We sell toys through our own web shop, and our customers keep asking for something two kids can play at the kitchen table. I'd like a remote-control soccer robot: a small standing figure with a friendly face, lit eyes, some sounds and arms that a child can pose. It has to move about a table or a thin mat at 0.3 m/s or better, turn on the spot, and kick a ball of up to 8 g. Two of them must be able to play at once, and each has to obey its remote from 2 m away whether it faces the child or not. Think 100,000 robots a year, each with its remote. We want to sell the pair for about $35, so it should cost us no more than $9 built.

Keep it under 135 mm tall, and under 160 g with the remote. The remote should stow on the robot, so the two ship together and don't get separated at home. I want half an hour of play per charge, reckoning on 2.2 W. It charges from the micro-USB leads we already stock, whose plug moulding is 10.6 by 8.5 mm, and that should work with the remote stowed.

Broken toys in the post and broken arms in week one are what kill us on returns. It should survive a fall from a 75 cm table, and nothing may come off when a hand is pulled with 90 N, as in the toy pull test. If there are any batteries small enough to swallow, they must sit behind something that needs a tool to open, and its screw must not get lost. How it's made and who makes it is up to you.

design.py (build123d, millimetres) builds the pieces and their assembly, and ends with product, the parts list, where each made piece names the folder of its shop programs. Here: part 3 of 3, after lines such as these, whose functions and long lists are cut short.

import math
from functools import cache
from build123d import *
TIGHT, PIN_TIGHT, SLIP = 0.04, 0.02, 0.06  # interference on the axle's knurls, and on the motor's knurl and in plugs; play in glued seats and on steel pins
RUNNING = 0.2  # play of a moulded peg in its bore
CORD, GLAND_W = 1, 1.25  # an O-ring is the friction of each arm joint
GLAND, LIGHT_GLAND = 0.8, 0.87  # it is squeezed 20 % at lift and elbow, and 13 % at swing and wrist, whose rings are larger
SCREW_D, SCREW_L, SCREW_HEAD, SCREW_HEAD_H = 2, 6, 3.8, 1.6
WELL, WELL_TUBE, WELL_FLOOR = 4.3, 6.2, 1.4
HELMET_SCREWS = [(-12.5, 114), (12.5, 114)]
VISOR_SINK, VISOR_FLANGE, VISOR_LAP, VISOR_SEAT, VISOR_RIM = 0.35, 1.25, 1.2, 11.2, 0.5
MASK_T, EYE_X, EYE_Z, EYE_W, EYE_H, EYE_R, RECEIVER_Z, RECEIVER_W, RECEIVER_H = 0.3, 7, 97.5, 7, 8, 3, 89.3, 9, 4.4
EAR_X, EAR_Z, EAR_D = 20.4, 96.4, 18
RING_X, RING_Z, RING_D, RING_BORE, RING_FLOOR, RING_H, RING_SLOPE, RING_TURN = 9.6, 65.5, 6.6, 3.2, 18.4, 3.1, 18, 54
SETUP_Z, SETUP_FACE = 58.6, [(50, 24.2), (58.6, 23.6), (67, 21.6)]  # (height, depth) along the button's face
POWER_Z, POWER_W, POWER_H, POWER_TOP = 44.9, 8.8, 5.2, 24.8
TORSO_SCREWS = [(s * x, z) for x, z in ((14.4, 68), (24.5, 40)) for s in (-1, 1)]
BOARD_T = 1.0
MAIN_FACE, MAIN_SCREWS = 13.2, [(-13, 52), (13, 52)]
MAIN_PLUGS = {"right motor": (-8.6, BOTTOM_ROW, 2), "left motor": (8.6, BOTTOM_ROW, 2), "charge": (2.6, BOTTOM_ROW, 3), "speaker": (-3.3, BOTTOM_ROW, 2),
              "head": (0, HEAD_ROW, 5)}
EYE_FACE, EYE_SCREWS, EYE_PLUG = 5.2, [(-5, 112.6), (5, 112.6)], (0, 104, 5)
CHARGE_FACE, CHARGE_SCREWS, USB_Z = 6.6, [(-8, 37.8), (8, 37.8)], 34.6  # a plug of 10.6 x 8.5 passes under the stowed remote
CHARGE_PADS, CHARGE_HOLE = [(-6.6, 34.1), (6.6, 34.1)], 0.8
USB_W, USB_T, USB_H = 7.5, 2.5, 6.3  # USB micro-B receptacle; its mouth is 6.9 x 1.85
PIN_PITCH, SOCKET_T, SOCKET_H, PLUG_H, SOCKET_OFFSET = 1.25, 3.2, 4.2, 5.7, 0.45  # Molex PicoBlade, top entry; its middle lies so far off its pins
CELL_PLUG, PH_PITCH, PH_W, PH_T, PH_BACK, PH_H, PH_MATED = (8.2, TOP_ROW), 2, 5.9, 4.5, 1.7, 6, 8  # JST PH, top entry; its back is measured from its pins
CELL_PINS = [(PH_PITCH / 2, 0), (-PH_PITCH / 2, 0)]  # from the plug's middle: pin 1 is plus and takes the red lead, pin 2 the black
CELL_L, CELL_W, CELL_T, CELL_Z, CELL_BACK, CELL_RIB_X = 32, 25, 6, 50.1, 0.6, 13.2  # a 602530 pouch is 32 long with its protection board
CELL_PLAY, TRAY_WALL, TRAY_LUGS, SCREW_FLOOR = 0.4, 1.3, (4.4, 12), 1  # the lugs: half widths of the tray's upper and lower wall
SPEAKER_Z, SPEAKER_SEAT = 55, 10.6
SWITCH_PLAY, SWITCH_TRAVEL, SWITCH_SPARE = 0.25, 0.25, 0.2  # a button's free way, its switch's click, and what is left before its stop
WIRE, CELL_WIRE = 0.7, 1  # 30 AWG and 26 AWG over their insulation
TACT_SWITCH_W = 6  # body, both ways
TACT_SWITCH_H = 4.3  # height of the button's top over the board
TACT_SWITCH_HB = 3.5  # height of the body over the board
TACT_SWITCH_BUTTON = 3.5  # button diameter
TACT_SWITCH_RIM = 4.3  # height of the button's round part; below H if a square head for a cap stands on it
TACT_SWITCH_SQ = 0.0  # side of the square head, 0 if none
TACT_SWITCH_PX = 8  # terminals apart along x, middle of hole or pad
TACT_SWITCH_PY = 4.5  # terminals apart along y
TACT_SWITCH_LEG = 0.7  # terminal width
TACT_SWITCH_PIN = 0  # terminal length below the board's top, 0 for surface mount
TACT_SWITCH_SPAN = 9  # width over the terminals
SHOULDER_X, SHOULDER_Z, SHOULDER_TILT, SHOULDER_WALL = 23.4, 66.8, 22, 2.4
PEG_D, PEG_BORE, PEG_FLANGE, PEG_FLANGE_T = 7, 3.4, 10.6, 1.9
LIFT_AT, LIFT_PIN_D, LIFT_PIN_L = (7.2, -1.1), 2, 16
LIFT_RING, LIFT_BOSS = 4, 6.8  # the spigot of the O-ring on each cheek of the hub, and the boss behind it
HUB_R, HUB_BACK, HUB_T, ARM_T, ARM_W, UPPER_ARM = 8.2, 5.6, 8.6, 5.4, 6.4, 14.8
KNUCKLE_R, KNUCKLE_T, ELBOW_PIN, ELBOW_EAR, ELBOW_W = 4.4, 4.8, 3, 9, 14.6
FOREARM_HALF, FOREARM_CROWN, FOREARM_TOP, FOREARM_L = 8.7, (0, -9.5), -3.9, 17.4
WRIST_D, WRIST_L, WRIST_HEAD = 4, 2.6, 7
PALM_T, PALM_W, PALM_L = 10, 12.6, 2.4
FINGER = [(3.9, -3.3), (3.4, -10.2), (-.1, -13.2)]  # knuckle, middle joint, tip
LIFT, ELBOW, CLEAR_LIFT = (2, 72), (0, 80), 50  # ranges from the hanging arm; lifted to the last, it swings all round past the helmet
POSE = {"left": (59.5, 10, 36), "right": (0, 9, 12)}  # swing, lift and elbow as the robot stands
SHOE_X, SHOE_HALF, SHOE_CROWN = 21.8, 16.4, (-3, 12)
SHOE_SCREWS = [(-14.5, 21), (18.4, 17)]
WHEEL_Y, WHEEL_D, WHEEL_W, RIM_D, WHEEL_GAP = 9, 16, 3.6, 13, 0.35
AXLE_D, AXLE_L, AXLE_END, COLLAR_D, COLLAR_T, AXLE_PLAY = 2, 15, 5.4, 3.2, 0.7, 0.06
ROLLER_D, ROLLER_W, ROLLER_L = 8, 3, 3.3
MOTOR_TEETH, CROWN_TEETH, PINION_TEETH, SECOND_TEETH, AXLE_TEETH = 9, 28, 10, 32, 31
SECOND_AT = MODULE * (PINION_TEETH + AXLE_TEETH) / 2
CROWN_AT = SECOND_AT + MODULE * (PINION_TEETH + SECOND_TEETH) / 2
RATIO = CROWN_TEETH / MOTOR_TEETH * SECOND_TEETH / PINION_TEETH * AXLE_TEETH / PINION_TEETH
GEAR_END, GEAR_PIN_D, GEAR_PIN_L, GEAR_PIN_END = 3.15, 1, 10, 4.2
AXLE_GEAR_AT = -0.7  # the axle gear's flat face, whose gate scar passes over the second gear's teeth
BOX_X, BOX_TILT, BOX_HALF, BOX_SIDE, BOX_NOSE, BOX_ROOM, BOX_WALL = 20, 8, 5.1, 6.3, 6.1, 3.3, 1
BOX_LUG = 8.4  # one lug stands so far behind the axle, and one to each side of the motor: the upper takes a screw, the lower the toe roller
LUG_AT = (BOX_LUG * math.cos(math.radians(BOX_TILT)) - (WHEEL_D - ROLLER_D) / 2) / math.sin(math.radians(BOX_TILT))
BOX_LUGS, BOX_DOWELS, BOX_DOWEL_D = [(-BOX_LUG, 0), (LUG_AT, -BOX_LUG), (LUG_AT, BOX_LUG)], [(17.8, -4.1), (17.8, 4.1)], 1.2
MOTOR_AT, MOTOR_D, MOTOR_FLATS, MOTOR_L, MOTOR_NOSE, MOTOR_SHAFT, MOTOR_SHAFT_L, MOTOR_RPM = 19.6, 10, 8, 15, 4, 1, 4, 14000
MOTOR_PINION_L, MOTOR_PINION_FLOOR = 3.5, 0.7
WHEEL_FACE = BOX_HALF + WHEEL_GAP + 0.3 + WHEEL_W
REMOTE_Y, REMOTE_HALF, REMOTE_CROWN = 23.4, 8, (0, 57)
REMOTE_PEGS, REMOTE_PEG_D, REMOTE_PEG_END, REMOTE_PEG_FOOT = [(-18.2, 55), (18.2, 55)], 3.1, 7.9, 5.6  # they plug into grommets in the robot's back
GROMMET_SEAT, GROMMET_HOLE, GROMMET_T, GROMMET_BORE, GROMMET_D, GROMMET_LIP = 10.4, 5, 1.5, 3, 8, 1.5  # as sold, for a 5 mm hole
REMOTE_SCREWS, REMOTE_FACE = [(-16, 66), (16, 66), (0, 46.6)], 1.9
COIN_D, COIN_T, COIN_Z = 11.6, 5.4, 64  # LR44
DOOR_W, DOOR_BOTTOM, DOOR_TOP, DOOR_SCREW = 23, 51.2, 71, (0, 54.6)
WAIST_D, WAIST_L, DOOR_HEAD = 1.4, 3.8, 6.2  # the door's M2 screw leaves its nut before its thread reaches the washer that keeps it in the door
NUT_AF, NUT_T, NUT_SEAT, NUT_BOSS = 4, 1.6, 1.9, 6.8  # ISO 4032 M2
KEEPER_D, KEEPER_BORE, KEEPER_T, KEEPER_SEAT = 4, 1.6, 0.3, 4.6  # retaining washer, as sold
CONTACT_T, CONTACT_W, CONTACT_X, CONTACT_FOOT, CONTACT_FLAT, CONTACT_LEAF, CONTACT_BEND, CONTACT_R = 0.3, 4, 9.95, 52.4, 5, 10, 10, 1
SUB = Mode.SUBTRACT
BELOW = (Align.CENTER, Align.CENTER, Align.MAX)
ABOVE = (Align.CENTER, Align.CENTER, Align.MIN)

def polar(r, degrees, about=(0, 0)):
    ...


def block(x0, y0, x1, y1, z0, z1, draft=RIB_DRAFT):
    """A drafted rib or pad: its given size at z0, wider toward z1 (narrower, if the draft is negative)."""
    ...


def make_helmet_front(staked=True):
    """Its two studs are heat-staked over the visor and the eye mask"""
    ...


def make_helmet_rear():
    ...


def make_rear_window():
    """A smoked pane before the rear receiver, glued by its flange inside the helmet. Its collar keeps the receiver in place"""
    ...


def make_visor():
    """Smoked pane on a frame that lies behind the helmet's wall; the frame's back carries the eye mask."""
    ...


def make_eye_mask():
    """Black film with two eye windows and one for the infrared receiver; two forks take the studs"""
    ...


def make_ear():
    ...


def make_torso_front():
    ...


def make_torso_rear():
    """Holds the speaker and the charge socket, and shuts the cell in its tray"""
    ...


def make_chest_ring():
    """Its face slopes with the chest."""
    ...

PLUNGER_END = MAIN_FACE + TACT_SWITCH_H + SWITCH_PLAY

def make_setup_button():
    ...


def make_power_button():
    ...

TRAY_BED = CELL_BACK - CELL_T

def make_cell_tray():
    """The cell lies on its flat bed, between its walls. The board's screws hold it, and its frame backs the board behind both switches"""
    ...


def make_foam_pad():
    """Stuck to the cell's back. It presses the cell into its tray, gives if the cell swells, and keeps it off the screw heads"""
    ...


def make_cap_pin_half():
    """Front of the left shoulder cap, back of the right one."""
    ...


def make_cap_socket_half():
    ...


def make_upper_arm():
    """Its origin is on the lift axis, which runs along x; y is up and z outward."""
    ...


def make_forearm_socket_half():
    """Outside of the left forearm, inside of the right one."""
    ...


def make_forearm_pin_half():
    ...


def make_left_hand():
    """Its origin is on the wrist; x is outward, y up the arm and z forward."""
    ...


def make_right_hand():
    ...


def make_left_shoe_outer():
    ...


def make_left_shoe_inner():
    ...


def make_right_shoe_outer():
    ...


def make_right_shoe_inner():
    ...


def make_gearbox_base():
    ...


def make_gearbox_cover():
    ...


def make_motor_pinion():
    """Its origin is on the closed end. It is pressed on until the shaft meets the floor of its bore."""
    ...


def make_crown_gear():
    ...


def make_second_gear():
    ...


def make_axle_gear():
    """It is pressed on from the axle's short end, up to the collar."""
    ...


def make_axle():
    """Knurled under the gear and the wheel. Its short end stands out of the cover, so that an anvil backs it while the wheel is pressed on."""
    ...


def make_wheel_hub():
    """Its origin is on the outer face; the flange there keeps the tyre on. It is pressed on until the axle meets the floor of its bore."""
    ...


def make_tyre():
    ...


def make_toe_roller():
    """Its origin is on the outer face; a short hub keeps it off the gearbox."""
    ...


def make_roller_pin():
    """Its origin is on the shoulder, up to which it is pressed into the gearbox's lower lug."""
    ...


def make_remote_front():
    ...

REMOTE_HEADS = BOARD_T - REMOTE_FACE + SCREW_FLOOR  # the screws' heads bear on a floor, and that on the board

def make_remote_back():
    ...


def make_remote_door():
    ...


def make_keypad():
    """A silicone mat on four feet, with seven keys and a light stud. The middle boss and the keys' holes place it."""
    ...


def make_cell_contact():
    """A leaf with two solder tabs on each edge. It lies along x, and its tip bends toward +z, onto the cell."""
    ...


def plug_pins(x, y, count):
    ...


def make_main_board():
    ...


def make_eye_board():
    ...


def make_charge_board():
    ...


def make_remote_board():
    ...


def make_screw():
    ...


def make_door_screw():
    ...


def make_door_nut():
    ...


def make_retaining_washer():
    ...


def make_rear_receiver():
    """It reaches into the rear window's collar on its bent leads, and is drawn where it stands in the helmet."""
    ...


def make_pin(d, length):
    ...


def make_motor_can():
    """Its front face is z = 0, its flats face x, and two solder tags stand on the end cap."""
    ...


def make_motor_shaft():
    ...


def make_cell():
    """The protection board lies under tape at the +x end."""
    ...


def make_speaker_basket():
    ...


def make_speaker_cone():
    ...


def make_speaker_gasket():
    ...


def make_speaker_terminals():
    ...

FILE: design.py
def make_tact_switch_body():
    side, pin = TACT_SWITCH_W / 2, TACT_SWITCH_PX / 2
    leg = [(side - 0.3, 1), (side - 0.3, 1.3), (side + 0.7, 1.3), (side + 0.7, 0.3), (TACT_SWITCH_SPAN / 2, 0.3), (TACT_SWITCH_SPAN / 2, 0), (side + 0.4, 0), (side + 0.4, 1)]
    if TACT_SWITCH_PIN:  # kinked, so that it holds in the board until it is soldered
        leg = [(side - 0.3, 1), (side - 0.3, 1.3), (pin + 0.15, 1.3), (pin + 0.15, 0), (TACT_SWITCH_SPAN / 2, -1), (pin + 0.15, -2), (pin + 0.1, -TACT_SWITCH_PIN),
               (pin - 0.1, -TACT_SWITCH_PIN), (pin - 0.15, -2), (TACT_SWITCH_SPAN / 2 - 0.3, -1), (pin - 0.15, 0), (pin - 0.15, 1)]
    with BuildPart() as body:
        with Locations((0, 0, (TACT_SWITCH_HB - 0.4) / 2)):
            Box(TACT_SWITCH_W, TACT_SWITCH_W, TACT_SWITCH_HB - 0.4)
        with Locations((0, 0, TACT_SWITCH_HB - 0.2)):
            Box(TACT_SWITCH_W - 0.3, TACT_SWITCH_W - 0.3, 0.4)  # the steel cover
        with Locations(*[(s * 0.38 * TACT_SWITCH_W, t * 0.38 * TACT_SWITCH_W, TACT_SWITCH_HB + 0.1) for s in (-1, 1) for t in (-1, 1)]):
            Cylinder(0.07 * TACT_SWITCH_W, 0.2)  # the pegs that rivet it on
        with Locations((0, 0, TACT_SWITCH_HB)):
            Cylinder(TACT_SWITCH_BUTTON / 2 + 0.1, 2.6, mode=Mode.SUBTRACT)
        for y in (-TACT_SWITCH_PY / 2, TACT_SWITCH_PY / 2):
            with BuildSketch(Plane.XZ.offset(y)):
                with BuildLine():
                    Polyline(*leg, close=True)
                make_face()
                mirror(about=Plane.YZ)
            extrude(amount=TACT_SWITCH_LEG / 2, both=True)
    return body.part


def make_tact_switch_button():
    with BuildPart() as button:
        with Locations((0, 0, TACT_SWITCH_HB - 0.8)):
            Cylinder(TACT_SWITCH_BUTTON / 2, TACT_SWITCH_RIM - TACT_SWITCH_HB + 0.8, align=(Align.CENTER, Align.CENTER, Align.MIN))
        chamfer(button.faces().sort_by(Axis.Z)[-1].edges(), 0.15)
        if TACT_SWITCH_SQ:
            with Locations((0, 0, (TACT_SWITCH_RIM + TACT_SWITCH_H) / 2)):
                Box(TACT_SWITCH_SQ, TACT_SWITCH_SQ, TACT_SWITCH_H - TACT_SWITCH_RIM)  # a cap presses onto it
    return button.part


def make_socket(count):
    """Wire-to-board header, 1.25 mm pitch. Its pins lie on the x axis; the slot in its wall keys the plug."""
    length = (count - 1) * PIN_PITCH + 3
    with BuildPart() as socket:
        with Locations((0, SOCKET_OFFSET, 0)):
            Box(length, SOCKET_T, SOCKET_H, align=ABOVE)
        with Locations((0, SOCKET_OFFSET, 1.5)):
            Box(length - 1, SOCKET_T - 1, SOCKET_H, align=ABOVE, mode=SUB)
            Box(1, SOCKET_T, SOCKET_H, align=(Align.CENTER, Align.MIN, Align.MIN), mode=SUB)
    return socket.part


def make_plug(count):
    length = (count - 1) * PIN_PITCH + 3
    with BuildPart() as plug:
        with Locations((0, SOCKET_OFFSET, 1.5)):
            Box(length - 1 + PIN_TIGHT, SOCKET_T - 1, PLUG_H - 1.5, align=ABOVE)
            Box(0.9, SOCKET_T / 2, PLUG_H - 1.5, align=(Align.CENTER, Align.MIN, Align.MIN))
        with Locations((0, SOCKET_OFFSET, PLUG_H)):
            Box(length, SOCKET_T - 1, 0.8, align=BELOW)
    return plug.part


def make_cell_socket():
    """Its pins lie on the x axis; the slot in its wall keys the plug."""
    with BuildPart() as socket:
        add(block(-PH_W / 2, -PH_BACK, PH_W / 2, PH_T - PH_BACK, 0, PH_H, 0))
        add([block(0.6 - PH_W / 2, 0.6 - PH_BACK, PH_W / 2 - 0.6, PH_T - PH_BACK - 0.6, 1.5, PH_H, 0), block(-0.6, -PH_BACK, 0.6, 0, 1.5, PH_H, 0)], mode=SUB)
    return socket.part


def make_cell_plug():
    half, back, front = PH_W / 2 - 0.6 + PIN_TIGHT / 2, 0.65 - PH_BACK, PH_T - PH_BACK - 0.65
    with BuildPart() as plug:
        add([block(-half, back, half, front, 1.5, PH_MATED, 0), block(-0.5, -PH_BACK, 0.5, 0, 1.5, PH_MATED, 0)])
        add(block(-PH_W / 2, back, PH_W / 2, front, PH_MATED - 1, PH_MATED, 0))
    return plug.part

def make_grommet():
    """The outer face of its panel is z = 0."""
    with BuildPart() as grommet:
        with Locations((0, 0, GROMMET_LIP / 2), (0, 0, -GROMMET_T - GROMMET_LIP / 2)):
            Cylinder(GROMMET_D / 2, GROMMET_LIP)
        fillet(grommet.edges().filter_by(GeomType.CIRCLE), 0.6)
        Cylinder(GROMMET_HOLE / 2, GROMMET_T, align=BELOW)
        Cylinder(GROMMET_BORE / 2, 20, mode=SUB)
    return grommet.part


def make_o_ring(bore):
    with BuildPart() as ring:
        Torus((bore + CORD) / 2, CORD / 2)
    return ring.part


def make_usb_socket():
    with BuildPart() as socket:
        with BuildSketch():
            RectangleRounded(USB_W, USB_T, 0.8)
        extrude(amount=USB_H)
        with BuildSketch(Plane.XY.offset(USB_H)):  # USB micro-B mouth with its tongue
            Polygon((-3.45, 0.93), (-3.45, -0.2), (-2.7, -0.92), (2.7, -0.92), (3.45, -0.2), (3.45, 0.93), align=None)
            with Locations((0, 0.35)):
                Rectangle(5, 0.6, mode=SUB)
        extrude(amount=-3.5, mode=SUB)
    return socket.part


def make_button_cell():
    with BuildPart() as cell:
        Cylinder(COIN_D / 2, COIN_T - 0.4, align=ABOVE)
        Cylinder(COIN_D / 2 - 1.2, COIN_T, align=ABOVE)
    return cell.part


# ======================================================================== Where the pieces stand

FRONT = Location(Plane.XZ)  # a half that faces forward
REAR = Location(Plane((0, 0, 0), (-1, 0, 0), (0, 1, 0)))
FACING = {1: Location(Plane.YZ), -1: Location(Plane((0, 0, 0), (0, -1, 0), (-1, 0, 0)))}  # halves that face +x and -x
FLIP = Rot(180, 0, 0)
SIDES = {"left": 1, "right": -1}
O_RINGS = {"Swing": PEG_D, "Lift": LIFT_RING, "Elbow": ELBOW_PIN, "Wrist": WRIST_D}
KEY_SIDE, DOOR_SIDE = Pos(0, REMOTE_Y, 0) * REAR, Pos(0, REMOTE_Y, 0) * FRONT


def arm_frames(name):
    """Shoulder cap, upper arm, forearm and hand of one arm, each on its own axis."""
    s, (swing, lift, elbow) = SIDES[name], POSE[name]
    cap = Pos(s * SHOULDER_X, 0, SHOULDER_Z) * Rot(0, -s * SHOULDER_TILT, 0) * Rot(-swing, 0, 0)
    upper = cap * Pos(s * LIFT_AT[0], 0, LIFT_AT[1]) * Rot(0, -s * lift, 0)
    fore = upper * Pos(0, 0, -UPPER_ARM) * Rot(-elbow, 0, 0)
    return cap, upper, fore, fore * Pos(0, 0, -FOREARM_L)


CAP_AT, UPPER_AT, FORE_AT, HAND_AT = ({s: arm_frames(name)[k] for name, s in SIDES.items()} for k in range(4))
SHOE_AT = {s: Pos(s * SHOE_X, 0, 0) for s in (1, -1)}
BOX_AT = {s: Location(Plane((s * BOX_X, WHEEL_Y, WHEEL_D / 2), (0, *polar(1, 180 - BOX_TILT)), (s, 0, 0))) for s in (1, -1)}
MOTOR_IN_BOX = Location(Plane((MOTOR_AT, 0, 0), (0, 0, 1), (-1, 0, 0)))
ROLLER_IN_BOX = {s: BOX_AT[s] * Pos(LUG_AT, s * BOX_LUG, BOX_HALF) for s in (1, -1)}
SPEAKER_AT = REAR * Pos(0, SPEAKER_Z, SPEAKER_SEAT)
PLUGS = {name: (FRONT * Pos(x, z, MAIN_FACE - BOARD_T) * FLIP, count) for name, (x, z, count) in MAIN_PLUGS.items()}
CELL_PLUG_AT = FRONT * Pos(*CELL_PLUG, MAIN_FACE - BOARD_T) * FLIP
PLUGS["eyes"] = (FRONT * Pos(*EYE_PLUG[:2], EYE_FACE - BOARD_T) * FLIP, EYE_PLUG[2])


def screws_in(frame, places, z=WELL_FLOOR):
    """Screws driven from the outside of a half toward its seam."""
    return [frame * Pos(*at, z) for at in places]


def screws_behind(frame, places, face):
    """Screws that hold a board on the bosses of a half."""
    return [frame * Pos(*at, face - BOARD_T) * FLIP for at in places]


def point(frame, x=0.0, y=0.0, z=0.0):
    return [round(v, 4) for v in (frame * Pos(x, y, z)).position]


def way(frame, x=0.0, y=0.0, z=0.0):
    return [round(v, 6) for v in (frame * Pos(x, y, z)).position - frame.position]


def copies(piece, *numbers):
    return [f"{piece}-{n}" for n in numbers]


def lead(plug, pin):
    """Where a wire leaves its plug."""
    frame, count = PLUGS[plug]
    return point(frame, *plug_pins(0, 0, count)[pin], PLUG_H)


def wire(colour, *stations, d=WIRE):
    return {"d": d, "finish": f"{colour} pvc", "through": [["frame", list(at), list(toward)] for at, toward in stations]}


def wiring():
    """The two pairs from the torso's back are 75 to 95 mm long, so they are plugged in while the back lies beside the torso. Their slack stands
    in a loop on each side of the tray, well inside the seam"""
    wires, out, back, up, down = [], (0, 1, 0), (0, -1, 0), (0, 0, 1), (0, 0, -1)
    for pin, colour in enumerate(("red", "black")):
        step = 2 * pin - 1
        for name, s in SIDES.items():  # each motor's pair goes down the leg, through the ankle and forward beside the gearbox
            start, tag = lead(f"{name} motor", pin), point(BOX_AT[s], MOTOR_AT + MOTOR_L + 1.6, 3 * s * step, 0.5)
            lane = 0.45 * s * step
            wires.append(wire(colour, (start, out), ((s * 12, -3.6 - lane, 34.2), (s, 0, -0.1)), ((s * 19, -2.2 - lane, 33.8), (s, 0.3, -0.2)),
                              ((s * 23, -lane, 30.5), down), ((s * 23, -lane, 27), down), ((s * 26.6 + lane, -5, 19.6), (0.2 * s, -1, -0.9)),
                              ((s * 26.8 + lane, -15, 16.9), back), ((s * 26.2 + lane, -24, 16.6), back), ((s * 24.4, tag[1] - 1, tag[2]), (-s, 0, 0)), (tag, (-s, 0.3, 0))))
        start, lane = point(CELL_PLUG_AT, *CELL_PINS[pin], PH_MATED), -0.55 * step
        wires.append(wire(colour, (start, out), ((3.5, 4.6 + lane, 66.4), (-1, 0, 0)), ((-4.5, 4.2 + lane, 66.4), (-1, -0.3, 0)), ((-9.5, -1.6 + lane, 64.8), (-1, -0.5, -0.2)),
                          ((-CELL_L / 2 + 1.6, CELL_BACK - CELL_T / 2 + lane, CELL_Z + CELL_W / 2), (-0.6, 0, -1)), d=CELL_WIRE))
        for name, s, colours in (("charge", 1, ("red", "black")), ("speaker", -1, ("yellow", "white"))):
            start, lane = lead(name, (0, -1)[pin]), 0.42 * s * step  # the plug's outer two ways
            loop = [(start, out), ((s * 6.5, -1.4 - lane, 35.4), (s, 0, 0)), ((s * 15.6, -1.4 - lane, 35.6), (s, 0, 0.1)), ((s * 19.6 + s * lane, -3.4, 41), up),
                    ((s * 19.6 + s * lane, -3.4, 52), up), ((s * 19.6 + s * lane, -0.4, 55), out), ((s * 19.6 + s * lane, 2.6, 52), down),
                    ((s * 19.4 + s * lane, 2.6, 39), down), ((s * 13.5, 1.6 + lane, 33.6), (-s, 0, 0))]
            if name == "charge":
                x, z = CHARGE_PADS[1 - pin]
                ends = [((-x + 3, 2.6 + lane, 33.8), (-1, 0.2, 0)), ((-x, CHARGE_FACE - BOARD_T, z), out)]
            else:
                ends = [((-4.2, 3.6 + lane, 32.9), (1, 0, 0)), ((-step, 4, 37), up), ((-step, 4, 44), up), (point(SPEAKER_AT, step, -6.15, -3.8), (0, 1, 0.6))]
            wires.append(wire(colours[pin], *loop, *ends))
    for pin, colour in enumerate(("red", "black", "blue", "green", "white")):  # up through the neck
        start, end = lead("head", pin), lead("eyes", pin)
        wires.append(wire(colour, (start, out), ((start[0], -1.6, 70), up),
                          ((start[0], 0, 78), up), ((start[0], end[1] + 3, end[2] - 4), up), (end, back)))
    return wires


if __name__ == "__main__":
    screw, ear, ring, upper_arm = make_screw(), make_ear(), make_chest_ring(), make_upper_arm()
    pin_half, socket_half = make_cap_pin_half(), make_cap_socket_half()
    forearm_sockets_half, forearm_pins_half = make_forearm_socket_half(), make_forearm_pin_half()
    box_base, box_cover, can, shaft, pinion = make_gearbox_base(), make_gearbox_cover(), make_motor_can(), make_motor_shaft(), make_motor_pinion()
    crown, second, axle_gear, axle = make_crown_gear(), make_second_gear(), make_axle_gear(), make_axle()
    hub, tyre, roller = make_wheel_hub(), make_tyre(), make_toe_roller()
    gear_pin, roller_pin, lift_pin = make_pin(GEAR_PIN_D, GEAR_PIN_L), make_roller_pin(), make_pin(LIFT_PIN_D, LIFT_PIN_L)
    switch_body, switch_button, contact, button_cell = make_tact_switch_body(), make_tact_switch_button(), make_cell_contact(), make_button_cell()
    socket, plug = {n: make_socket(n) for n in (2, 3, 5)}, {n: make_plug(n) for n in (2, 3, 5)}
    grommet, o_ring, both = make_grommet(), {bore: make_o_ring(bore) for bore in O_RINGS.values()}, (1, -1)
    assembly = Compound(children=[
        FRONT * make_torso_front(),  # Torso front-1
        REAR * make_torso_rear(),  # Torso rear-1
        *[at * screw for at in screws_in(REAR, TORSO_SCREWS)],  # Torso screw
        *[FRONT * Pos(s * RING_X, RING_Z, RING_FLOOR) * Rot(0, 0, 90 - s * (90 - RING_TURN)) * ring for s in both],  # Chest ring
        FRONT * make_setup_button(),  # Setup button-1
        FRONT * make_power_button(),  # Power button-1
        FRONT * Pos(0, 0, MAIN_FACE - BOARD_T) * make_main_board(),  # Main board-1
        *[FRONT * Pos(0, z, MAIN_FACE) * switch_body for z in (SETUP_Z, POWER_Z)],  # Tactile switch body
        *[FRONT * Pos(0, z, MAIN_FACE) * switch_button for z in (SETUP_Z, POWER_Z)],  # Tactile switch button
        *[at * socket[2] for at, count in PLUGS.values() if count == 2],  # Two-pin socket
        *[at * plug[2] for at, count in PLUGS.values() if count == 2],  # Two-pin plug
        PLUGS["charge"][0] * socket[3],  # Three-pin socket-1
        PLUGS["charge"][0] * plug[3],  # Three-pin plug-1
        *[at * socket[5] for at, count in PLUGS.values() if count == 5],  # Five-pin socket
        *[at * plug[5] for at, count in PLUGS.values() if count == 5],  # Five-pin plug
        CELL_PLUG_AT * make_cell_socket(),  # Cell socket-1
        CELL_PLUG_AT * make_cell_plug(),  # Cell plug-1
        *[at * screw for at in screws_behind(FRONT, MAIN_SCREWS, MAIN_FACE - SCREW_FLOOR) + screws_behind(FRONT, EYE_SCREWS, EYE_FACE) + screws_behind(REAR, CHARGE_SCREWS, CHARGE_FACE)],  # Board screw
        REAR * Pos(0, 0, CHARGE_FACE - BOARD_T) * make_charge_board(),  # Charge board-1
        REAR * Pos(0, USB_Z, CHARGE_FACE) * make_usb_socket(),  # USB socket-1
        *[REAR * Pos(*at, GROMMET_SEAT) * grommet for at in REMOTE_PEGS],  # Grommet
        SPEAKER_AT * make_speaker_basket(),  # Speaker basket-1
        SPEAKER_AT * make_speaker_cone(),  # Speaker cone-1
        SPEAKER_AT * make_speaker_gasket(),  # Speaker gasket-1
        SPEAKER_AT * make_speaker_terminals(),  # Speaker terminals-1
        REAR * make_cell_tray(),  # Cell tray-1
        REAR * Pos(0, 0, CELL_BACK) * make_foam_pad(),  # Foam pad-1
        REAR * Pos(0, CELL_Z, TRAY_BED) * make_cell(),  # Lithium cell-1
        FRONT * make_helmet_front(),  # Helmet front-1
        REAR * make_helmet_rear(),  # Helmet rear-1
        *[at * screw for at in screws_in(REAR, HELMET_SCREWS)],  # Helmet screw
        FRONT * make_visor(),  # Visor-1
        REAR * make_rear_window(),  # Rear window-1
        FRONT * Pos(0, 0, VISOR_SEAT - MASK_T) * make_eye_mask(),  # Eye mask-1
        FRONT * Pos(0, 0, EYE_FACE - BOARD_T) * make_eye_board(),  # Eye board-1
        REAR * make_rear_receiver(),  # Rear receiver-1
        *[Pos(s * EAR_X, 0, EAR_Z) * Rot(0, s * 90, 0) * ear for s in both],  # Ear
        *[at * pin_half for at in (CAP_AT[1] * FRONT, CAP_AT[-1] * REAR)],  # Cap pin half
        *[at * socket_half for at in (CAP_AT[1] * REAR, CAP_AT[-1] * FRONT)],  # Cap socket half
        *[UPPER_AT[s] * FRONT * Pos(0, 0, -LIFT_PIN_L / 2) * lift_pin for s in both],  # Shoulder pin
        *[UPPER_AT[s] * FACING[s] * upper_arm for s in both],  # Upper arm
        *[CAP_AT[s] * FACING[s] * Pos(0, 0, GLAND_W / 2 - SHOULDER_WALL) * o_ring[PEG_D] for s in both],  # Swing O-ring
        *[UPPER_AT[s] * FRONT * Pos(0, 0, t * (HUB_T + GLAND) / 2) * o_ring[LIFT_RING] for s in both for t in both],  # Lift O-ring
        *[FORE_AT[s] * FACING[s] * o_ring[ELBOW_PIN] for s in both],  # Elbow O-ring
        *[HAND_AT[s] * Pos(0, 0, WRIST_L - GLAND_W / 2) * o_ring[WRIST_D] for s in both],  # Wrist O-ring
        *[FORE_AT[s] * FACING[1] * forearm_sockets_half for s in both],  # Forearm socket half
        *[FORE_AT[s] * FACING[-1] * forearm_pins_half for s in both],  # Forearm pin half
        HAND_AT[1] * FRONT * make_left_hand(),  # Left hand-1
        HAND_AT[-1] * FRONT * make_right_hand(),  # Right hand-1
        SHOE_AT[1] * FACING[1] * make_left_shoe_outer(),  # Left shoe outer-1
        SHOE_AT[1] * FACING[-1] * make_left_shoe_inner(),  # Left shoe inner-1
        SHOE_AT[-1] * FACING[-1] * make_right_shoe_outer(),  # Right shoe outer-1
        SHOE_AT[-1] * FACING[1] * make_right_shoe_inner(),  # Right shoe inner-1
        *[SHOE_AT[s] * Pos(0, *at) * FACING[-s] * Pos(0, 0, WELL_FLOOR) * screw for s in both for at in SHOE_SCREWS],  # Shoe screw
        *[ROLLER_IN_BOX[s] * roller_pin for s in both],  # Roller pin
        *[ROLLER_IN_BOX[s] * Pos(0, 0, ROLLER_L + RUNNING / 2) * FLIP * roller for s in both],  # Toe roller
        *[BOX_AT[s] * box_base for s in both],  # Gearbox base
        *[BOX_AT[s] * FLIP * box_cover for s in both],  # Gearbox cover
        *[at * screw for s in both for at in screws_in(BOX_AT[s] * FLIP, [BOX_LUGS[0], (LUG_AT, s * BOX_LUG)])],  # Gearbox screw
        *[BOX_AT[s] * Pos(x, 0, GEAR_PIN_END - GEAR_PIN_L) * gear_pin for s in both for x in (SECOND_AT, CROWN_AT)],  # Gear pin
        *[BOX_AT[s] * MOTOR_IN_BOX * can for s in both],  # Motor can
        *[BOX_AT[s] * MOTOR_IN_BOX * shaft for s in both],  # Motor shaft
        *[BOX_AT[s] * MOTOR_IN_BOX * Pos(0, 0, MOTOR_SHAFT_L + MOTOR_PINION_FLOOR) * FLIP * pinion for s in both],  # Motor pinion
        *[BOX_AT[s] * Pos(CROWN_AT, 0, GEAR_END) * FLIP * crown for s in both],  # Crown gear
        *[BOX_AT[s] * Pos(SECOND_AT, 0, -GEAR_END) * second for s in both],  # Second gear
        *[BOX_AT[s] * Pos(0, 0, AXLE_GEAR_AT) * axle_gear for s in both],  # Axle gear
        *[BOX_AT[s] * Pos(0, 0, -AXLE_END) * axle for s in both],  # Axle
        *[BOX_AT[s] * Pos(0, 0, WHEEL_FACE) * FLIP * hub for s in both],  # Wheel hub
        *[BOX_AT[s] * Pos(0, 0, WHEEL_FACE - WHEEL_W) * tyre for s in both],  # Tyre
        KEY_SIDE * make_remote_front(),  # Remote front-1
        DOOR_SIDE * make_remote_back(),  # Remote back-1
        DOOR_SIDE * make_remote_door(),  # Remote door-1
        KEY_SIDE * make_keypad(),  # Keypad-1
        KEY_SIDE * Pos(0, 0, REMOTE_FACE - BOARD_T) * make_remote_board(),  # Remote board-1
        *[KEY_SIDE * Location(Plane((s * CONTACT_X, CONTACT_FOOT, REMOTE_FACE - BOARD_T - CONTACT_W / 2), (0, 1, 0), (-s, 0, 0))) * contact for s in both],  # Cell contact
        *[KEY_SIDE * Pos((k - 1.5) * COIN_T, COIN_Z, 0) * Rot(0, 90, 0) * button_cell for k in range(3)],  # Button cell
        *[at * screw for at in screws_in(DOOR_SIDE, REMOTE_SCREWS, REMOTE_HEADS)],  # Remote screw
        DOOR_SIDE * Pos(*DOOR_SCREW, DOOR_HEAD) * make_door_screw(),  # Door screw-1
        DOOR_SIDE * Pos(*DOOR_SCREW, NUT_SEAT - NUT_T) * make_door_nut(),  # Door nut-1
        DOOR_SIDE * Pos(*DOOR_SCREW, KEEPER_SEAT) * make_retaining_washer(),  # Retaining washer-1
    ])

    def made(name, material, finish, **more):
        return {name: {"folder": name.lower().replace(" ", "_"), "material": material, "finish": finish, **more}}

    def bought(name, sold_as, material, finish, grams, **more):
        return {name: {"bought": sold_as, "material": material, "finish": finish, "grams": grams, **more}}

    BLUE, WHITE, ACETAL = "#1c9fe3 plastic", "#f2f2f5 plastic", "acetal (POM)"
    MOTOR = "brushed DC micro motor M20, 10 x 8 x 15, 3.7 V, 14000 rpm, 0.5 A at stall, with knurled shaft and suppression capacitor"
    SWITCH, SPEAKER = "tactile switch 6 x 6 x 4.3, surface mount, 1.6 N", "small loudspeaker 20 x 4, 16 ohm, 0.5 W"
    pieces = {}
    for entry in [
        *[made(n, "ABS", BLUE) for n in ("Torso front", "Torso rear", "Helmet rear", "Forearm socket half", "Forearm pin half",
                                         "Remote front", "Remote back", "Remote door")],
        made("Helmet front", "ABS", BLUE, set=True),
        *[made(n, "ABS", WHITE) for n in ("Ear", "Setup button", "Power button", "Cap pin half", "Cap socket half", "Left shoe outer",
                                          "Left shoe inner", "Right shoe outer", "Right shoe inner")],
        made("Upper arm", ACETAL, BLUE), made("Left hand", ACETAL, WHITE), made("Right hand", ACETAL, WHITE),
        *[made(n, "PC", "#141416 plastic") for n in ("Visor", "Rear window")],
        made("Eye mask", "PET", "black plastic"), made("Cell tray", "ABS", "black plastic"), made("Chest ring", "ABS", "#7d8590 plastic"),
        *[made(n, ACETAL, "#eeeadc plastic") for n in ("Motor pinion", "Crown gear", "Second gear", "Axle gear")],
        *[made(n, ACETAL, "#2b2e35 plastic") for n in ("Gearbox base", "Gearbox cover", "Wheel hub", "Toe roller")],
        made("Tyre", "TPE", "#3d434d rubber"), made("Axle", "stainless steel 304", "stainless steel"),
        made("Roller pin", "cold-heading steel C10C", "blackened steel"),
        made("Keypad", "silicone", "white rubber"), made("Foam pad", "foam", "black foam"),
        made("Cell contact", "phosphor bronze", "nickel", flexible=True),
        *[made(n, "FR4", "green") for n in ("Main board", "Eye board", "Charge board", "Remote board")],
        *[{f"{n} screw": {"bought": f"TAPPING {SCREW_D}x{SCREW_L}"}} for n in ("Torso", "Board", "Helmet", "Shoe", "Gearbox", "Remote")],
        {"Gear pin": {"bought": f"ISO2338 {GEAR_PIN_D}x{GEAR_PIN_L}"}, "Shoulder pin": {"bought": f"ISO2338 {LIFT_PIN_D}x{LIFT_PIN_L}"},
         "Door nut": {"bought": f"ISO4032 M{SCREW_D}"}},
        *[{f"{joint} O-ring": {"bought": f"ORING {bore}x{CORD}"}} for joint, bore in O_RINGS.items()],
        bought("Motor can", MOTOR, "steel, nickel plated", "nickel", 4.3), bought("Motor shaft", MOTOR, "stainless steel", "steel", 0.11),
        bought("Lithium cell", "lithium polymer pouch cell 602530, 3.7 V, 380 mAh, 2 A, with protection board, thermistor cut-out and leads", "foil pouch, lithium polymer", "silver foil", 9),
        bought("Speaker basket", SPEAKER, "zinc steel", "zinc steel", 2.4), bought("Speaker cone", SPEAKER, "paper or polyester film", "black", 0.08, flexible=True),
        bought("Speaker gasket", SPEAKER, "grey board", "grey", 0.04), bought("Speaker terminals", SPEAKER, "epoxy board with solder pads", "green", 0.01),
        bought("Tactile switch body", SWITCH, "pa6", "black plastic", 0.25), bought("Tactile switch button", SWITCH, "pom", "grey plastic", 0.025),
        *[bought(f"{word}-pin {kind}", f"wire-to-board {kind}, 1.25 mm pitch, {n} pins, keyed, 1 A", "pa6", "white plastic", 0.04 * n)
          for word, n in (("Two", 2), ("Three", 3), ("Five", 5)) for kind in ("socket", "plug")],
        *[bought(f"Cell {kind}", f"JST PH {kind}, top entry, 2 mm pitch, 2 pins, keyed, 2 A", "pa6", "white plastic", 0.12) for kind in ("socket", "plug")],
        bought("Grommet", "rubber grommet for a 5 mm hole, 5 x 3, 1.5 mm panel", "rubber", "black rubber", 0.19, flexible=True),
        bought("Door screw", "captive pan head screw M2 x 6, waisted under its head", "zinc steel", "zinc steel", 0.2,
               threads=[{"male": True, "d": SCREW_D, "pitch": 0.4, "from": [0, 0, -WAIST_L], "to": [0, 0, -SCREW_L]}]),
        bought("Retaining washer", "nylon retaining washer for M2 captive screws, 1.6 x 4 x 0.3", "pa6", "white plastic", 0.004, flexible=True),
        bought("Rear receiver", "infrared receiver module, 38 kHz, 2.5 to 5.5 V, three leads", "epoxy", "black plastic", 0.4),
        bought("USB socket", "USB micro-B receptacle, vertical, 5 V 1.8 A", "stainless steel", "steel", 0.3),
        bought("Button cell", "alkaline button cell LR44, 1.5 V", "steel, nickel plated", "nickel", 1.9),
    ]:
        pieces.update(entry)

    def put(names, toward=None, travel=30):
        return {"put": [names] if isinstance(names, str) else names, **({"from": list(toward), "travel": travel} if toward else {})}

    AFT, FORE, DOOR_SWING = (0, 1, 0), (0, -1, 0), 20
    remote = ["Remote front-1", "Remote back-1", "Remote door-1", "Keypad-1", "Remote board-1", *copies("Cell contact", 1, 2), *copies("Button cell", 1, 2, 3),
              *copies("Remote screw", 1, 2, 3), "Door screw-1", "Door nut-1", "Retaining washer-1"]
    bodies = {"frame": ["Torso front-1"], "remote": remote,
              "setup button": ["Setup button-1"], "setup switch": ["Tactile switch button-1"], "power button": ["Power button-1"], "power switch": ["Tactile switch button-2"]}
    joints = [{"name": "remote", "type": "slide", "on": "frame", "moves": "remote", "at": [0, REMOTE_Y, 55], "axis": AFT, "range": [0, 20], "loose": True,
               "holds_by": ["Grommet-1", "Remote back-1"]}]
    joins = [*[[f"Chest ring-{n}", "Torso front-1", "glue"] for n in (1, 2)], *[[f"Tactile switch body-{n}", "Main board-1", "solder"] for n in (1, 2)],
             *[[f"Two-pin socket-{n}", "Main board-1", "solder"] for n in (1, 2, 3)], *[[f"Two-pin plug-{n}", f"Two-pin socket-{n}", "press"] for n in (1, 2, 3)],
             ["Three-pin socket-1", "Main board-1", "solder"], ["Three-pin plug-1", "Three-pin socket-1", "press"],
             ["Cell socket-1", "Main board-1", "solder"], ["Cell plug-1", "Cell socket-1", "press"], ["Five-pin socket-1", "Main board-1", "solder"], ["Five-pin socket-2", "Eye board-1", "solder"],
             *[[f"Five-pin plug-{n}", f"Five-pin socket-{n}", "press"] for n in (1, 2)], ["USB socket-1", "Charge board-1", "solder"],
             *[[f"Grommet-{n}", "Torso rear-1", "snap"] for n in (1, 2)],
             ["Speaker gasket-1", "Torso rear-1", "glue"], ["Foam pad-1", "Lithium cell-1", "glue"], ["Rear window-1", "Helmet rear-1", "glue"],
             ["Rear receiver-1", "Eye board-1", "solder"], ["Door nut-1", "Remote back-1", "press"],
             ["Helmet front-1", "Visor-1", "stake"], ["Helmet front-1", "Eye mask-1", "stake"], *[[f"Cell contact-{n}", "Remote board-1", "solder"] for n in (1, 2)]]
    stops, couples, followers, drives, order = [], [], [], [], []
    for n, (name, z) in enumerate((("setup", SETUP_Z), ("power", POWER_Z)), 1):
        slide = {"type": "slide", "on": "frame", "at": point(FRONT, 0, z, PLUNGER_END), "axis": AFT}
        joints += [{"name": f"{name} button", "moves": f"{name} button", "range": [0, SWITCH_PLAY + SWITCH_TRAVEL], "holds_by": "hand", **slide},
                   {"name": f"{name} switch", "moves": f"{name} switch", "range": [0, SWITCH_TRAVEL], **slide}]
        followers.append({"joint": f"{name} switch", "between": [f"Tactile switch button-{n}", f"{name.capitalize()} button-1"], "toward": -1})
    for n, (name, s) in enumerate(SIDES.items(), 1):
        one, two, side, box = (lambda piece: f"{piece}-{n}"), (lambda piece: copies(piece, 2 * n - 1, 2 * n)), name.capitalize(), BOX_AT[s]
        sockets, pins, hand = one("Forearm socket half"), one("Forearm pin half"), f"{side} hand-1"
        shoe_outer, shoe_inner = f"{side} shoe outer-1", f"{side} shoe inner-1"
        bodies.update({f"{name} wheel": [one("Axle"), one("Axle gear"), one("Wheel hub"), one("Tyre")], f"{name} second gear": [one("Second gear")],
                       f"{name} crown gear": [one("Crown gear")], f"{name} rotor": [one("Motor shaft"), one("Motor pinion")], f"{name} roller": [one("Toe roller")],
                       f"{name} shoulder": [one("Cap pin half"), one("Cap socket half"), one("Shoulder pin"), one("Swing O-ring"), *two("Lift O-ring")],
                       f"{name} upper arm": [one("Upper arm")], f"{name} forearm": [sockets, pins, one("Elbow O-ring")], f"{name} hand": [hand, one("Wrist O-ring")]})
        for part, at, axis in (("wheel", point(box), (1, 0, 0)), ("second gear", point(box, SECOND_AT), (1, 0, 0)), ("crown gear", point(box, CROWN_AT), (1, 0, 0)),
                               ("rotor", point(box, MOTOR_AT), way(box, 1)), ("roller", point(ROLLER_IN_BOX[s], 0, 0, ROLLER_L / 2), (1, 0, 0))):
            joints.append({"name": f"{name} {part}", "type": "hinge", "on": "frame", "moves": f"{name} {part}", "at": at, "axis": axis})
        couples += [{"follows": f"{name} second gear", "drive": f"{name} wheel", "ratio": -AXLE_TEETH / PINION_TEETH, "between": [one("Second gear"), one("Axle gear")]},
                    {"follows": f"{name} crown gear", "drive": f"{name} second gear", "ratio": -SECOND_TEETH / PINION_TEETH, "between": [one("Crown gear"), one("Second gear")]},
                    {"follows": f"{name} rotor", "drive": f"{name} crown gear", "ratio": -s * CROWN_TEETH / MOTOR_TEETH, "between": [one("Motor pinion"), one("Crown gear")]}]
        # The driver holds the motor to 0.29 A of its 0.5 A and 1 mN m at stall; through 30.9:1 at 65 % that is 12 mN m at the wheel. The tyre slips at about 3
        drives.append({"joint": f"{name} wheel", "by": [one("Motor can"), one("Motor shaft")], "rated": 0.005, "peak": 0.012, "speed": round(MOTOR_RPM / RATIO * 6), "brake": False})
        lift, elbow = ([limit - now for limit in limits] for limits, now in zip((LIFT, ELBOW), POSE[name][1:]))
        joints += [{"name": f"{name} swing", "type": "hinge", "on": "frame", "moves": f"{name} shoulder", "at": point(CAP_AT[s]), "axis": way(CAP_AT[s], -1),
                    "after": {f"{name} lift": CLEAR_LIFT - POSE[name][1]}, "holds_by": [one("Swing O-ring"), "Torso front-1"]},
                   {"name": f"{name} lift", "type": "hinge", "on": f"{name} shoulder", "moves": f"{name} upper arm", "at": point(UPPER_AT[s]),
                    "axis": way(UPPER_AT[s], 0, -s), "range": lift, "holds_by": [two("Lift O-ring")[0], one("Upper arm")]},
                   {"name": f"{name} elbow", "type": "hinge", "on": f"{name} upper arm", "moves": f"{name} forearm", "at": point(FORE_AT[s]),
                    "axis": way(FORE_AT[s], -1), "range": elbow, "holds_by": [one("Elbow O-ring"), one("Upper arm")]},
                   {"name": f"{name} wrist", "type": "hinge", "on": f"{name} forearm", "moves": f"{name} hand", "at": point(HAND_AT[s]),
                    "axis": way(HAND_AT[s], 0, 0, -1), "holds_by": [one("Wrist O-ring"), sockets]}]
        front_cap, rear_cap = (one("Cap pin half"), one("Cap socket half"))[::s]
        stops += [*[{"joint": f"{name} lift", "at": at, "between": [one("Upper arm"), front_cap]} for at in lift],
                  *[{"joint": f"{name} elbow", "at": at, "between": [sockets, one("Upper arm")]} for at in elbow]]
        joins += [[one("Motor pinion"), one("Motor shaft"), "press"], [one("Axle gear"), one("Axle"), "press"], [one("Wheel hub"), one("Axle"), "press"],
                  [one("Tyre"), one("Wheel hub"), "press"], [one("Roller pin"), one("Gearbox base"), "press"], [front_cap, rear_cap, "glue"], [sockets, pins, "glue"]]
        inward, outward, across, aft = (-s, 0, 0), (s, 0, 0), way(FORE_AT[s], -1), way(CAP_AT[s], 0, 1)
        order += [
            {"group": f"{name} motor", "steps": [put([one("Motor can"), one("Motor shaft")]), put(one("Motor pinion"), way(box, -1), 6)]},
            {"group": f"{name} axle", "steps": [put(one("Axle")), put(one("Axle gear"), inward, 12)]},
            {"group": f"{name} wheel", "steps": [put(one("Wheel hub")), put(one("Tyre"), inward, 6)]},
            {"group": f"{name} toe", "steps": [put(one("Roller pin")), put(one("Toe roller"), inward, 10)]},
            {"group": f"{name} drive", "steps": [put(one("Gearbox base")), put(f"@{name} toe", outward, 8), put(two("Gear pin"), inward, 12),
                                                 put(one("Crown gear"), inward, 12), put(f"@{name} axle", inward, 20),
                                                 put(one("Second gear"), inward, 12), put(f"@{name} motor", inward, 12), put(one("Gearbox cover"), inward, 12),
                                                 put(two("Gearbox screw"), inward, 12), put(f"@{name} wheel", outward, 8)]},
            {"group": f"{name} shoe", "steps": [put(shoe_outer), put(f"@{name} drive", inward, 20), put(shoe_inner, inward, 20), put(two("Shoe screw"), inward, 25)]},
            {"group": f"{name} cap front", "steps": [put(front_cap), put(one("Shoulder pin"), aft, 12), put(two("Lift O-ring")[0], aft, 16)]},
            {"group": f"{name} cap rear", "steps": [put(rear_cap), put(two("Lift O-ring")[1], way(CAP_AT[s], 0, -1), 12)]},
            {"group": f"{name} hand", "steps": [put(hand), {**put(one("Wrist O-ring")), "in_place": "opened"}]},  # stretched over the peg's head
            {"group": f"{name} arm", "steps": [put(sockets), put(f"@{name} hand", across, 15), put(one("Elbow O-ring"), across, 15), put(one("Upper arm"), across, 15),
                                               put(pins, across, 15), put(f"@{name} cap front", way(CAP_AT[s], 0, -1), 20), put(f"@{name} cap rear", aft, 20),
                                               {**put(one("Swing O-ring")), "in_place": "opened"}]}]

    order += [
        {"group": "eye board", "steps": [put("Eye board-1"), put("Five-pin socket-2", AFT, 6), put("Five-pin plug-2", AFT, 6), put("Rear receiver-1", AFT, 6)]},
        {"group": "helmet rear", "steps": [put("Helmet rear-1"), put("Rear window-1", FORE)]},
        {"group": "head", "steps": [put("Helmet front-1"), put("Visor-1", AFT), put("Eye mask-1", AFT), put("@eye board", AFT), put(copies("Board screw", 3, 4), AFT),
                                    put(copies("Ear", 1, 2), AFT), put("@helmet rear", AFT), put(copies("Helmet screw", 1, 2), AFT)]},
        {"group": "main board", "steps": [put("Main board-1"), *[put([f"Tactile switch body-{n}", f"Tactile switch button-{n}"], FORE, 6) for n in (1, 2)],
                                          put([*copies("Two-pin socket", 1, 2, 3), "Three-pin socket-1", "Cell socket-1", "Five-pin socket-1"], AFT, 6)]},
        {"group": "charge board", "steps": [put("Charge board-1"), put("USB socket-1", AFT, 8)]},
        {"group": "back", "steps": [put("Torso rear-1"), put(copies("Grommet", 1, 2), AFT, 10),
                                    put([f"Speaker {part}-1" for part in ("basket", "cone", "gasket", "terminals")], FORE),
                                    put("@charge board", FORE), put(copies("Board screw", 5, 6), FORE)]},
        {"group": "cell", "steps": [put("Lithium cell-1"), put("Foam pad-1", AFT, 6)]},
        {"group": "remote back", "steps": [put("Remote back-1"), put("Door nut-1", AFT, 6)]},
        {"group": "remote board", "steps": [put("Remote board-1"), put(copies("Cell contact", 1, 2), FORE, 6)]},
        {"group": "remote", "steps": [put("Remote front-1"), put("Keypad-1", FORE, 15), put("@remote board", FORE, 15), put("@remote back", FORE, 15),
                                      put(copies("Remote screw", 1, 2, 3), FORE, 25), *[put(f"Button cell-{n}", FORE, 25) for n in (1, 3, 2)],
                                      put("Retaining washer-1", FORE, 10),
                                      {**put("Remote door-1", (0, *polar(1, -90 - DOOR_SWING)), 16),
                                       "turn": {"at": point(DOOR_SIDE, 0, DOOR_TOP, REMOTE_HALF), "axis": [1, 0, 0], "angle": -DOOR_SWING}},
                                      put("Door screw-1", FORE, 20)]},
        put("Torso front-1"), put(copies("Chest ring", 1, 2), FORE, 10), put(["Setup button-1", "Power button-1"], AFT), put("@main board", AFT),
        put("Cell tray-1", AFT), put(copies("Board screw", 1, 2), AFT), put("@head", AFT, 50), *[put(f"@{name} {limb}", AFT, 70) for name in SIDES for limb in ("shoe", "arm")],
        put([*copies("Two-pin plug", 1, 2, 3), "Three-pin plug-1", "Five-pin plug-1"], AFT, 15), put("@cell", AFT, 15), put("Cell plug-1", AFT, 10),
        put("@back", AFT, 40), put(copies("Torso screw", 1, 2, 3, 4), AFT), put("@remote", AFT, 20)]

    product = {
        "name": "SoccerBot remote-control soccer robot",
        "yearly": 100000,
        "pieces": pieces, "bodies": bodies, "joins": joins, "joints": joints, "stops": stops, "couples": couples, "followers": followers, "drives": drives,
        "tools": [{"on": f"{name.capitalize()} hand-1", "at": point(HAND_AT[s], 0, 0, FINGER[-1][1]), "payload_kg": 0.008} for name, s in SIDES.items()],
        "rolls": {"along": FORE, "wheels": [["left wheel", "Tyre-1"], ["right wheel", "Tyre-2"], ["left roller", "Toe roller-1"], ["right roller", "Toe roller-2"]]},
        # Rails: VBAT, 3.7 V from the protected 380 mAh cell, 0.9 A at most (two motors at their limit, speaker and eyes); VBUS, 5 V from the USB socket, 0.25 A.
        # Motors: a DRV8847 dual bridge on the main board, with dead time and thermal shutdown, by a two-pin plug and a pair down each leg. It holds each motor
        # to 0.29 A, so a jammed one takes 0.6 W and stays under 75 C. There are no brakes or encoders.
        # Speaker: a voice chip with 170 s of sound and a PAM8301 bridge amplifier drive it, 0.23 A at most, by a two-pin plug. Cell: a 2 A plug, red on pin 1. Charge socket: a three-pin plug; an MCP73831 charges the cell.
        # The controller ramps every start, stop and reversal at 1.5 m/s2, which keeps the heel skids off the floor.
        # Eye lamps and two infrared receivers: five wires up the neck (VBAT, ground, blue, green, signal). The receivers are fed only while the eyes are lit.
        # Stop: 0.2 s without a command ramps the motors down. The power button or a plugged-in charger puts the driver to sleep, and they coast.
        # Remote: 4.5 V from three LR44 cells, through two leaf contacts soldered to its board.
        "cables": wiring(),
        "order": order,
        "show": [{"move": {"power button": SWITCH_PLAY + SWITCH_TRAVEL}, "seconds": 0.2}, {"move": {"power button": 0}, "seconds": 0.2}, {"light": True, "seconds": 0.2},
                 {"move": {"roll": -40, "right swing": -25, "left swing": -50}, "seconds": 1},  # the kick: back off, then dash
                 {"move": {"roll": 110, "right swing": 65, "right elbow": 45}, "seconds": 1.2},
                 {"move": {"left swing": 45, "right swing": 105, "left lift": 50, "right lift": 52, "left elbow": 20, "right elbow": 44}, "seconds": 1.3},
                 {"move": {"left wrist": 180, "right wrist": -180}, "seconds": 1},
                 {"move": {"roll": 0, **{f"{name} {axis}": 0 for name in SIDES for axis in ("swing", "lift", "elbow", "wrist")}}, "seconds": 1.4}],
        "spec": {"size": [None, None, 122], "grams": 130, "volts": 3.7, "watts": 2.2, "run_hours": 0.5,
                 "loads": [{"on": "Right hand-1", "newtons": 90, "way": way(HAND_AT[-1], 0, 0, -1), "at": point(HAND_AT[-1], 0, 0, -PALM_L)}]},  # a toy's pull test
    }
